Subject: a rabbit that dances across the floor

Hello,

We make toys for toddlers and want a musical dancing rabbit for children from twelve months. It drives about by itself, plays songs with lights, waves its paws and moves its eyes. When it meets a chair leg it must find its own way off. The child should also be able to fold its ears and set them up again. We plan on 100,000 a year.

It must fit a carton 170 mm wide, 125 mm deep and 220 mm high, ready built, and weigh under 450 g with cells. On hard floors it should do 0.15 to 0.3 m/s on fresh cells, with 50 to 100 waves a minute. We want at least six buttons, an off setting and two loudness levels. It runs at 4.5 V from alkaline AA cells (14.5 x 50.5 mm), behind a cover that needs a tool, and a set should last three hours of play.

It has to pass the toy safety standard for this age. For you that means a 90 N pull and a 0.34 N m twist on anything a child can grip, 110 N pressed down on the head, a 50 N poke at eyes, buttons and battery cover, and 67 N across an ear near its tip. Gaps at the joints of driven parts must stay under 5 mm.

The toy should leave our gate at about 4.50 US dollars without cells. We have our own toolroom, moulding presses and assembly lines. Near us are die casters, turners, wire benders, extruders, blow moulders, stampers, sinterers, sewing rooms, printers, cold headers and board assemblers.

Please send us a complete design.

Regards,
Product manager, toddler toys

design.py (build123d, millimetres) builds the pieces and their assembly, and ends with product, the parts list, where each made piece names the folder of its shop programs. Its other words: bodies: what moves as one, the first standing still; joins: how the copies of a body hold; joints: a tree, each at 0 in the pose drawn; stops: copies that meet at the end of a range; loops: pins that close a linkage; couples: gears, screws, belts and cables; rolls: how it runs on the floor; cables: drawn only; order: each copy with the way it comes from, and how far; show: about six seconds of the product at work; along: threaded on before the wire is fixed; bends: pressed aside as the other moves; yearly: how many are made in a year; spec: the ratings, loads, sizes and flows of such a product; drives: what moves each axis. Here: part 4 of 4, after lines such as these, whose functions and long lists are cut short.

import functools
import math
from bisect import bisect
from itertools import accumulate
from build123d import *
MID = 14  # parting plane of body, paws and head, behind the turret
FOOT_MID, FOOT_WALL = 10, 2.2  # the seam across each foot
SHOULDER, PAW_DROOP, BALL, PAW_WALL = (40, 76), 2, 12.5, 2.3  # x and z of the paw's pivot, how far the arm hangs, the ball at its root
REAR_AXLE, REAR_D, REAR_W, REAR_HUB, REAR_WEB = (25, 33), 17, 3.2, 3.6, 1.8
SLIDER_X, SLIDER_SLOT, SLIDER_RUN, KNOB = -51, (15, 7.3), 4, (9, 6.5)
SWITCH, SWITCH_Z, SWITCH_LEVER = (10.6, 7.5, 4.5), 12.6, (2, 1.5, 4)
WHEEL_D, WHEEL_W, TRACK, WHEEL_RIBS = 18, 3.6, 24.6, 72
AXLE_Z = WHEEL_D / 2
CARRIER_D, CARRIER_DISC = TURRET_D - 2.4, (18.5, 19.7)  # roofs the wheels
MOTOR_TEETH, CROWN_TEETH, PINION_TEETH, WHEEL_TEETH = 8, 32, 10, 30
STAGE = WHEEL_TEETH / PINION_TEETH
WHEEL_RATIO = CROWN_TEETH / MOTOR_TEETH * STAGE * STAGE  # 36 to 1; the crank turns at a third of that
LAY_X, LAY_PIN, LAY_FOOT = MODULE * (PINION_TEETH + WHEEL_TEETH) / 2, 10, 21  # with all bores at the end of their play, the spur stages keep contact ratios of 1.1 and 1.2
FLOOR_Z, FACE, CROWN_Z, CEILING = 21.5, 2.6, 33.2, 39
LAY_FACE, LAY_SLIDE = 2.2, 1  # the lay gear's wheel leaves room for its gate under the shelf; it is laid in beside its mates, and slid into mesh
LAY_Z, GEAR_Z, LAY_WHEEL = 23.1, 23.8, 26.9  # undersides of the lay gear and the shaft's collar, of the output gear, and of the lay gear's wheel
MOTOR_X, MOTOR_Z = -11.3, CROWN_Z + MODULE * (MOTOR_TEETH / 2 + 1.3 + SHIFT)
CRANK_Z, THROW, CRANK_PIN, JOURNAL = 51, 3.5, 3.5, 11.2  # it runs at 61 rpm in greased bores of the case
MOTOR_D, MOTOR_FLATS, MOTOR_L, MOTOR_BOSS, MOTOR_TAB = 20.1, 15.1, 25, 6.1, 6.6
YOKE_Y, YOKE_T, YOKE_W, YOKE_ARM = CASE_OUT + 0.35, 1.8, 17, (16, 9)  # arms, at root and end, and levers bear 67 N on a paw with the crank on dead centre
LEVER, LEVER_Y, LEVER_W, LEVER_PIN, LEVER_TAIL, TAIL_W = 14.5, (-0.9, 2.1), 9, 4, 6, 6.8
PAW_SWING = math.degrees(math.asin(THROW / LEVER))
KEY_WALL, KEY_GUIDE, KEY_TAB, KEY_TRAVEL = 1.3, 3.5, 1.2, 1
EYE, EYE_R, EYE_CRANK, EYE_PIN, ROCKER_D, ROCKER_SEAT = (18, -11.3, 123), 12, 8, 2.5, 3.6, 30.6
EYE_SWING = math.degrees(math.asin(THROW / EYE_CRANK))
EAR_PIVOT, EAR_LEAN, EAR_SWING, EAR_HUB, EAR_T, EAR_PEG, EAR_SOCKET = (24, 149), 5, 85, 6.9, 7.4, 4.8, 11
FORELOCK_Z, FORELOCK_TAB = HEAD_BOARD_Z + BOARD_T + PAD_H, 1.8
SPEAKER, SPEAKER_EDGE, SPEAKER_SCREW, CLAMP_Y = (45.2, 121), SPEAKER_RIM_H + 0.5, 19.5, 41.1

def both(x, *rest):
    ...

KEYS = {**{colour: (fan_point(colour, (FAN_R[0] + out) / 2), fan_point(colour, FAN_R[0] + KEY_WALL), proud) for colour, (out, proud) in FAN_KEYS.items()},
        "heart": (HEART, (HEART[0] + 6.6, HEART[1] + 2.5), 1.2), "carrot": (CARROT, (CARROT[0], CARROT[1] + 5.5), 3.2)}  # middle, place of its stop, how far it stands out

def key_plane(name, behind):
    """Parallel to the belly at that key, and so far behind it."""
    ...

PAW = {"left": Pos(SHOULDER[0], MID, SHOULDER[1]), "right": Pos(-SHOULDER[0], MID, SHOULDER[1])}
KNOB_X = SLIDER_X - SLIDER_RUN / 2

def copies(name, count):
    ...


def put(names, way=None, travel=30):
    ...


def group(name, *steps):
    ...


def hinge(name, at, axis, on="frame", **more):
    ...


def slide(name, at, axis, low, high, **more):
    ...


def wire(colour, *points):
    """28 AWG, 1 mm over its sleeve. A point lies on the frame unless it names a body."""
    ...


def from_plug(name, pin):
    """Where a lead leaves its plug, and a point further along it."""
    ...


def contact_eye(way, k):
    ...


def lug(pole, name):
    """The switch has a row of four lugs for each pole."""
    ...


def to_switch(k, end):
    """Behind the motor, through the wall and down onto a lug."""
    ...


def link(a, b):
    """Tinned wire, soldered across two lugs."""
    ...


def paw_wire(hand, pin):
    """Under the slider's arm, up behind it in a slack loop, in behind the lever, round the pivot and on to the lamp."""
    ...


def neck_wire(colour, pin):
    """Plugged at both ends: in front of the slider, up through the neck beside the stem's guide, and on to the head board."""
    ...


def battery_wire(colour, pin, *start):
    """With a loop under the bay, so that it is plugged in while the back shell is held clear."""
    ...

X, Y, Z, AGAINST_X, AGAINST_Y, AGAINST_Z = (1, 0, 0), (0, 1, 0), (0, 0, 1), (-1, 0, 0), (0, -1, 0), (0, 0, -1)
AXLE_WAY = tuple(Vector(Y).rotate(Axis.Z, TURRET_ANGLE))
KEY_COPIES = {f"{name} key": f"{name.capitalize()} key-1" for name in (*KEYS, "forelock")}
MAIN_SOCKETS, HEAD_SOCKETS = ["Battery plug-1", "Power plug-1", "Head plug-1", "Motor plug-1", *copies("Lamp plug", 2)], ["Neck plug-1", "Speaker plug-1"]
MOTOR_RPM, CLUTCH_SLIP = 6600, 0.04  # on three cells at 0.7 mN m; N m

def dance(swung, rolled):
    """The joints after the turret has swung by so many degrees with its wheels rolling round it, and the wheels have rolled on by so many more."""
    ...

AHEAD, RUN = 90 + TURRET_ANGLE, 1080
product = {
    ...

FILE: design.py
    "joints": [
        hinge("upright shaft", (0, 0, CEILING), Z),
        # A differential: what the wheels don't take of the shaft's turning swings the turret. Its neck runs in the gear case too, and its angle counts from the shaft
        hinge("turret", (0, 0, CARRIER_DISC[0]), Z, "upright shaft"),
        hinge("drive axle", (0, 0, AXLE_Z), AXLE_WAY, "turret"),
        hinge("loose wheel", Vector(0, 0, AXLE_Z) - Vector(AXLE_WAY) * TRACK / 2, AXLE_WAY, "drive axle"),
        *[hinge(f"{hand} rear wheel", (x, y, REAR_D / 2), X) for hand, (x, y) in zip(("right", "left"), both(*REAR_AXLE))],
        hinge("lay gear", (LAY_X, 0, LAY_WHEEL), Z),
        hinge("crown gear", (0, 0, CROWN_Z), Z),
        hinge("rotor", (MOTOR_X, 0, MOTOR_Z), X),
        hinge("crank", (0, 0, CRANK_Z), Y),
        slide("slider", (0, YOKE_Y + YOKE_T / 2, CRANK_Z), Z, -THROW, THROW),
        *[hinge(f"{hand} paw", PAW[hand].position, Y, range=[-PAW_SWING, PAW_SWING]) for hand in PAW],
        hinge("eyes", (0, *EYE[1:]), X, range=[-EYE_SWING, EYE_SWING]),
        hinge("right ear", (-EAR_PIVOT[0], MID, EAR_PIVOT[1]), AGAINST_Y, range=[0, EAR_SWING], holds_by=["Ear detent-1", "Ear-1"]),
        hinge("left ear", (EAR_PIVOT[0], MID, EAR_PIVOT[1]), Y, range=[0, EAR_SWING], holds_by=["Ear detent-1", "Ear-2"]),
        slide("volume", (KNOB_X, FOOT_MID, SWITCH_Z), X, 0, SLIDER_RUN, holds_by=["Slide switch-1", "Switch lever-1"]),
        *[slide(f"{name} key", (x, key_plane(name, 0).origin.Y, z), Y, 0, KEY_TRAVEL) for name, ((x, z), _, _) in KEYS.items()],
        slide("forelock key", (0, MID, FORELOCK_Z), AGAINST_Z, 0, KEY_TRAVEL),
    ],
    "stops": [
        *[{"joint": f"{hand} ear", "at": at, "between": [ear, "Head front-1"]} for hand, ear in (("right", "Ear-1"), ("left", "Ear-2")) for at in (0, EAR_SWING)],
        *[{"joint": "volume", "at": at, "between": ["Switch lever-1", "Slide switch-1"]} for at in (0, SLIDER_RUN)],
        *[{"joint": f"{name} key", "at": 0, "between": [KEY_COPIES[f"{name} key"], "Front shell-1"]} for name in KEYS],
        *[{"joint": f"{name} key", "at": KEY_TRAVEL, "between": [KEY_COPIES[f"{name} key"], "Main board-1"]} for name in KEYS],
        {"joint": "forelock key", "at": 0, "between": ["Forelock key-1", "Head front-1"]},  # the same notches end its stroke
    ],
    "couples": [  # listed from the outputs back to the motor, against the flow of power
        {"follows": "lay gear", "drive": "upright shaft", "ratio": -STAGE, "between": ["Lay gear-1", "Output gear-1"]},
        {"follows": "crown gear", "drive": "lay gear", "ratio": -STAGE, "between": ["Crown gear-1", "Lay gear-1"]},
        {"follows": "rotor", "drive": "crown gear", "ratio": -CROWN_TEETH / MOTOR_TEETH, "between": ["Motor pinion-1", "Crown gear-1"]},
        {"follows": "turret", "drive": "drive axle", "ratio": 1, "between": ["Mitre gear-1", "Mitre gear-2"]},
        {"follows": "upright shaft", "drive": "crank", "ratio": -STAGE, "between": ["Top pinion-1", "Clutch crown-1"]},
    ],
    "loops": [
        {"between": ["slider", "crank"], "type": "slot", "at": [THROW, YOKE_Y + YOKE_T / 2, CRANK_Z], "axis": Y, "along": X},
        *[{"between": ["slider", f"{hand} paw"], "type": "slot", "at": [way * (SHOULDER[0] - LEVER), YOKE_Y + YOKE_T / 2, SHOULDER[1]], "axis": Y, "along": X} for hand, way in (("left", 1), ("right", -1))],
        {"between": ["slider", "eyes"], "type": "slot", "at": [0, EYE[1] + EYE_CRANK, EYE[2]], "axis": X, "along": Y},
    ],
    "bends": [*[["Ear detent-1", ear] for ear in copies("Ear", 2)], *[[pad, copy] for pad, copy in zip(copies("Key pad", 7), KEY_COPIES.values())]],
    # The one motor is listed at the crank, which takes about 4 mN m. It drives the wheels too, at 183 rpm or 0.17 m/s, with 16 mN m where they take 1
    "drives": [{"joint": "crank", "by": ["Motor-1", "Motor shaft-1"], "rated": 0.9 * CLUTCH_SLIP, "peak": CLUTCH_SLIP, "speed": 6 * MOTOR_RPM / WHEEL_RATIO / STAGE}],
    # Supply: one rail, 4.5 V from three AA cells, battery plug: 0.35 A in the dance, and 0.7 A with the motor stalled. A 0.75 A resettable fuse covers shorts.
    # The slide switch, power plug, is the stop: its first pole cuts the rail, and its second tells the controller "loud". A MOSFET behind it blocks reversed cells.
    # Motor: one MOSFET (5 A) with a flyback diode, motor plug. It draws 0.15 to 0.28 A running and 0.6 A stalled. The controller reads a shunt and stops it after 0.3 s over 0.4 A;
    # should that fail, a resettable fuse of its own holds 0.3 A and trips.
    # Speaker: the voice chip, which holds 170 s of songs and sounds; head and neck plugs 1 and 2, speaker plug. Start key: controller input, head and neck plugs 3 and 4.
    # Paw lamps: a controller output and a resistor each, lamp plugs. Heart lamp and belly keys are on the board. No wire enters the turret.
    "cables": [
        battery_wire("red", 0, contact_eye(-1, 0), (-23, 24, 47), (-15, 24, 39), (-3, 29, 35)),
        battery_wire("black", 1, contact_eye(1, 2), (26, 25, 76), (24.5, 25.5, 68), (17, 25.6, 50), (9, 25.5, 40), (6, 30, 35.5)),
        wire("red", *from_plug("switch", 0), (-25.5, 6, 57), (-27, 15, 52), (-32, 19, 40), *to_switch(2, lug(1, "common"))),
        wire("orange", *from_plug("switch", 1), (-23.8, 6, 57), (-25.3, 15.5, 52), (-30.2, 18.5, 40), *to_switch(1, lug(1, "quiet"))),
        wire("white", *from_plug("switch", 2), (-22, 6, 57), (-23.5, 16, 52), (-28.5, 18, 40), *to_switch(0, lug(2, "loud"))),
        link(lug(1, "quiet"), lug(1, "loud")), link(lug(1, "quiet"), lug(2, "common")),
        wire("red", *from_plug("motor", 0), (-26, -1, 54.2), (-32, 0, 55), (-35.8, 0, 52), (-39.4, 0, 48.6), (MOTOR_X - MOTOR_L - 2.7, 0, MOTOR_Z + MOTOR_TAB + 0.2)),
        wire("blue", *from_plug("motor", 1), (-25, 1, 54.2), (-32, 1.6, 55), (-35.8, 2, 52), (-40, 2.8, 48), (-41.3, 2.8, 37), (MOTOR_X - MOTOR_L - 2.7, 0.5, MOTOR_Z - MOTOR_TAB + 0.2)),
        *[paw_wire(hand, pin) for hand in PAW for pin in (0, 1)],
        *[neck_wire(colour, pin) for pin, colour in enumerate(("green", "green", "grey", "grey"))],
        *[wire("green", *from_plug("speaker", pin), (x + 9, 22, 122), (x + 9, 24, 109), (x + 3, 31, 106), (x, 37, 110), (x, SPEAKER[0] - 3.9, SPEAKER[1] - 8.8)) for pin, x in enumerate((-1.4, 1.4))],  # long enough to plug in with the head open
    ],
    # Gear case, body and head are each filled from the back while their front half lies in a nest. Leads are soldered on the bench, and plugged in before the shell that hides them is closed.
    "order": [
        group("axle", put("Drive axle-1"), put("Loose wheel-1", AXLE_WAY, 35), put("Mitre gear-2", AXLE_WAY, 20), put("Drive wheel-1", AXLE_WAY, 12)),
        group("turret", put("Upright shaft-1"), put("Turret carrier-1", AGAINST_Z, 15), put("Mitre gear-1", AGAINST_Z, 12), put("Output gear-1", Z, 25),
              put("Crown gear-1", Z, 20), put("Top pinion-1", Z, 8), put("@axle", AGAINST_Z, 15), put("Turret cover-1", AGAINST_Z, 15), put(copies("Turret screw", 2), AGAINST_Z, 12)),
        group("clutch", put("Crank shaft-1"), put("Clutch crown-1", Y, 18), put("Clutch dog-1", Y, 14), put("Clutch spring-1", Y, 12), put("Crank-1", Y, 14)),
        group("lay shaft", put("Lay pin-1"), put("Lay gear-1", Z, 20)),
        group("motor", put(["Motor-1", "Motor shaft-1"]), put("Motor pinion-1", X, 10)),
        group("gearbox", put("Gear case front-1"), put("@clutch", Y, 15), put("@turret", Y, 40), {"put": ["@lay shaft"], "path": [[LAY_SLIDE, 0, 0], [0, 20, 0]]},
              put("@motor", AGAINST_X, 40), put("Gear case back-1", Y, 25),
              put(copies("Case screw", 4), Y, 25), put("Slider and eye rod-1", Y, 25), put(copies("Guide screw", 2), Y, 20)),
        *[group(f"rear wheel {k}", put(f"Wheel pin-{k}"), put(f"Rear wheel-{k}", X, 10)) for k in (1, 2)],
        put("Base plate-1"), put("@rear wheel 1", Z, 25), put("@rear wheel 2", Z, 25), put("Lower body-1", Z, 25), put(copies("Base screw", 3), Z, 60), put(copies("Wheel screw", 4), Z, 60),
        put("@gearbox", Z, 65), put(copies("Gearbox screw", 4), Z, 50),
        group("switch", put(["Slide switch-1", "Switch lever-1"]), put("Volume slider-1", AGAINST_Z, 8)),
        group("right foot", put("Right foot front-1"), put("@switch", Y, 15)),
        put("@right foot", AGAINST_Y, 45), put("Left foot front-1", AGAINST_Y, 45),
        *[group(f"pad {k}", put(f"Contact pill-{k}"), put(f"Key pad-{k}", AGAINST_Y if k < 7 else Z, 8)) for k in range(1, 8)],
        group("board", put("Main board-1"), put(MAIN_SOCKETS, Y, 8), *[put(f"@pad {k}", AGAINST_Y, 8) for k in range(1, 7)]),
        group("front", put("Front shell-1"), put([KEY_COPIES[f"{name} key"] for name in KEYS], Y, 50), put("@board", Y, 40), put(copies("Board screw", 4), Y, 40)),
        put("@front", AGAINST_Y, 50),
        *[group(f"{hand} paw", put(f"{hand.capitalize()} paw front-1"), put([f"Paw lever-{k}", f"Paw lamp-{k}"], Y, 10), put(f"{hand.capitalize()} paw back-1", Y, 10),
                put([f"Paw screw-{2 * k - 1}", f"Paw screw-{2 * k}"], Y, 20)) for k, hand in enumerate(PAW, 1)],
        put("@left paw", Y, 40), put("@right paw", Y, 40),
        *[group(f"contact {k}", put(plate), put(f"Cell spring-{k}", way, 8)) for k, plate, way in ((1, "Bridge contact-1", AGAINST_X), (2, "Bridge contact-2", X), (3, "End contact-2", AGAINST_X))],
        group("back", put("Back shell-1"), put("End contact-1", Y, 45), *[put(f"@contact {k}", Y, 45) for k in (1, 2, 3)]),
        put("@back", Y, 70), put([*copies("Body screw", 2), *copies("Shoulder screw", 2)], Y, 75),
        put(["Right foot back-1", "Left foot back-1"], Y, 60), put(copies("Foot screw", 2), Y, 40),
        group("eyes", put("Eye rocker-1"), put(copies("Eye", 2), AGAINST_Y, 12)),
        group("start key", put("Head board-1"), put(HEAD_SOCKETS, AGAINST_Z, 8), put("@pad 7", Z, 8)),
        group("face", put("Head front-1"), put("Nose-1", AGAINST_Y, 10), put("Nose screw-1", Y, 45), put("@eyes", Y, 45), put(copies("Eye bracket", 2), Y, 35), put(copies("Bracket screw", 4), Y, 35),
              put(copies("Ear", 2), Y, 12), put("Ear detent-1", Y, 12), put("@start key", Y, 15), put("Forelock key-1", Y, 20)),
        put("@face", AGAINST_Y, 50),
        group("back of head", put("Head back-1"), put([f"Speaker {part}-1" for part in ("basket", "cone", "gasket", "terminals")], AGAINST_Y, 45), put("Speaker clamp-1", AGAINST_Y, 45), put(copies("Clamp screw", 2), AGAINST_Y, 45)),
        put("@back of head", Y, 45), put(copies("Head screw", 4), Y, 55),
        put(copies("Cell", 3), Y, 45), put("Battery door-1", Y, 40), put(copies("Door screw", 2), Y, 35),
    ],
    "rolls": {"along": AGAINST_Y, "wheels": [["right rear wheel", "Rear wheel-1"], ["left rear wheel", "Rear wheel-2"]]},  # the turret's wheels roll too, and drive it whichever way they point
    "show": [
        {"move": {"volume": SLIDER_RUN, "forelock key": KEY_TRAVEL}, "seconds": 0.5},
        {"move": {"forelock key": 0, **dance(AHEAD, 0)}, "light": True, "seconds": 0.3},
        {"move": {**dance(AHEAD, RUN), "roll": RUN / 360 * math.pi * WHEEL_D}, "seconds": 1.1, "steady": True},
        {"move": dance(AHEAD + 540, RUN), "seconds": 1.3, "steady": True},
        {"move": {**dance(AHEAD + 540, 2 * RUN), "roll": 0}, "seconds": 1.1, "steady": True},
        {"move": {"left ear": EAR_SWING, "right ear": EAR_SWING}, "seconds": 0.6},
        {"move": {"left ear": 0, "right ear": 0}, "seconds": 0.6},
    ],
    "spec": {"size": [150, 107, 197], "grams": 370, "volts": 4.5,
             "loads": [  # the toy standard's pull of 90 N, twist of 0.34 N m and press of 110 N; a poke, and its 67 N across an ear
                 {"on": "Ear-1", "newtons": 90, "way": Z}, {"on": "Left paw front-1", "newtons": 90, "way": X}, {"on": "Left foot front-1", "newtons": 90, "way": X},
                 {"joint": "left paw", "newton_metres": 0.34}, {"joint": "left ear", "newton_metres": 0.34}, {"on": "Head back-1", "newtons": 110, "way": AGAINST_Z},
                 {"on": "Eye-1", "newtons": 50, "way": Y}, {"on": "Red key-1", "newtons": 50, "way": Y}, {"on": "Battery door-1", "newtons": 50, "way": Y},
                 {"on": "Ear-2", "newtons": 67, "way": Y, "at": [EAR_PIVOT[0] + 3.5, MID, EAR_PIVOT[1] + 40]}]},
}
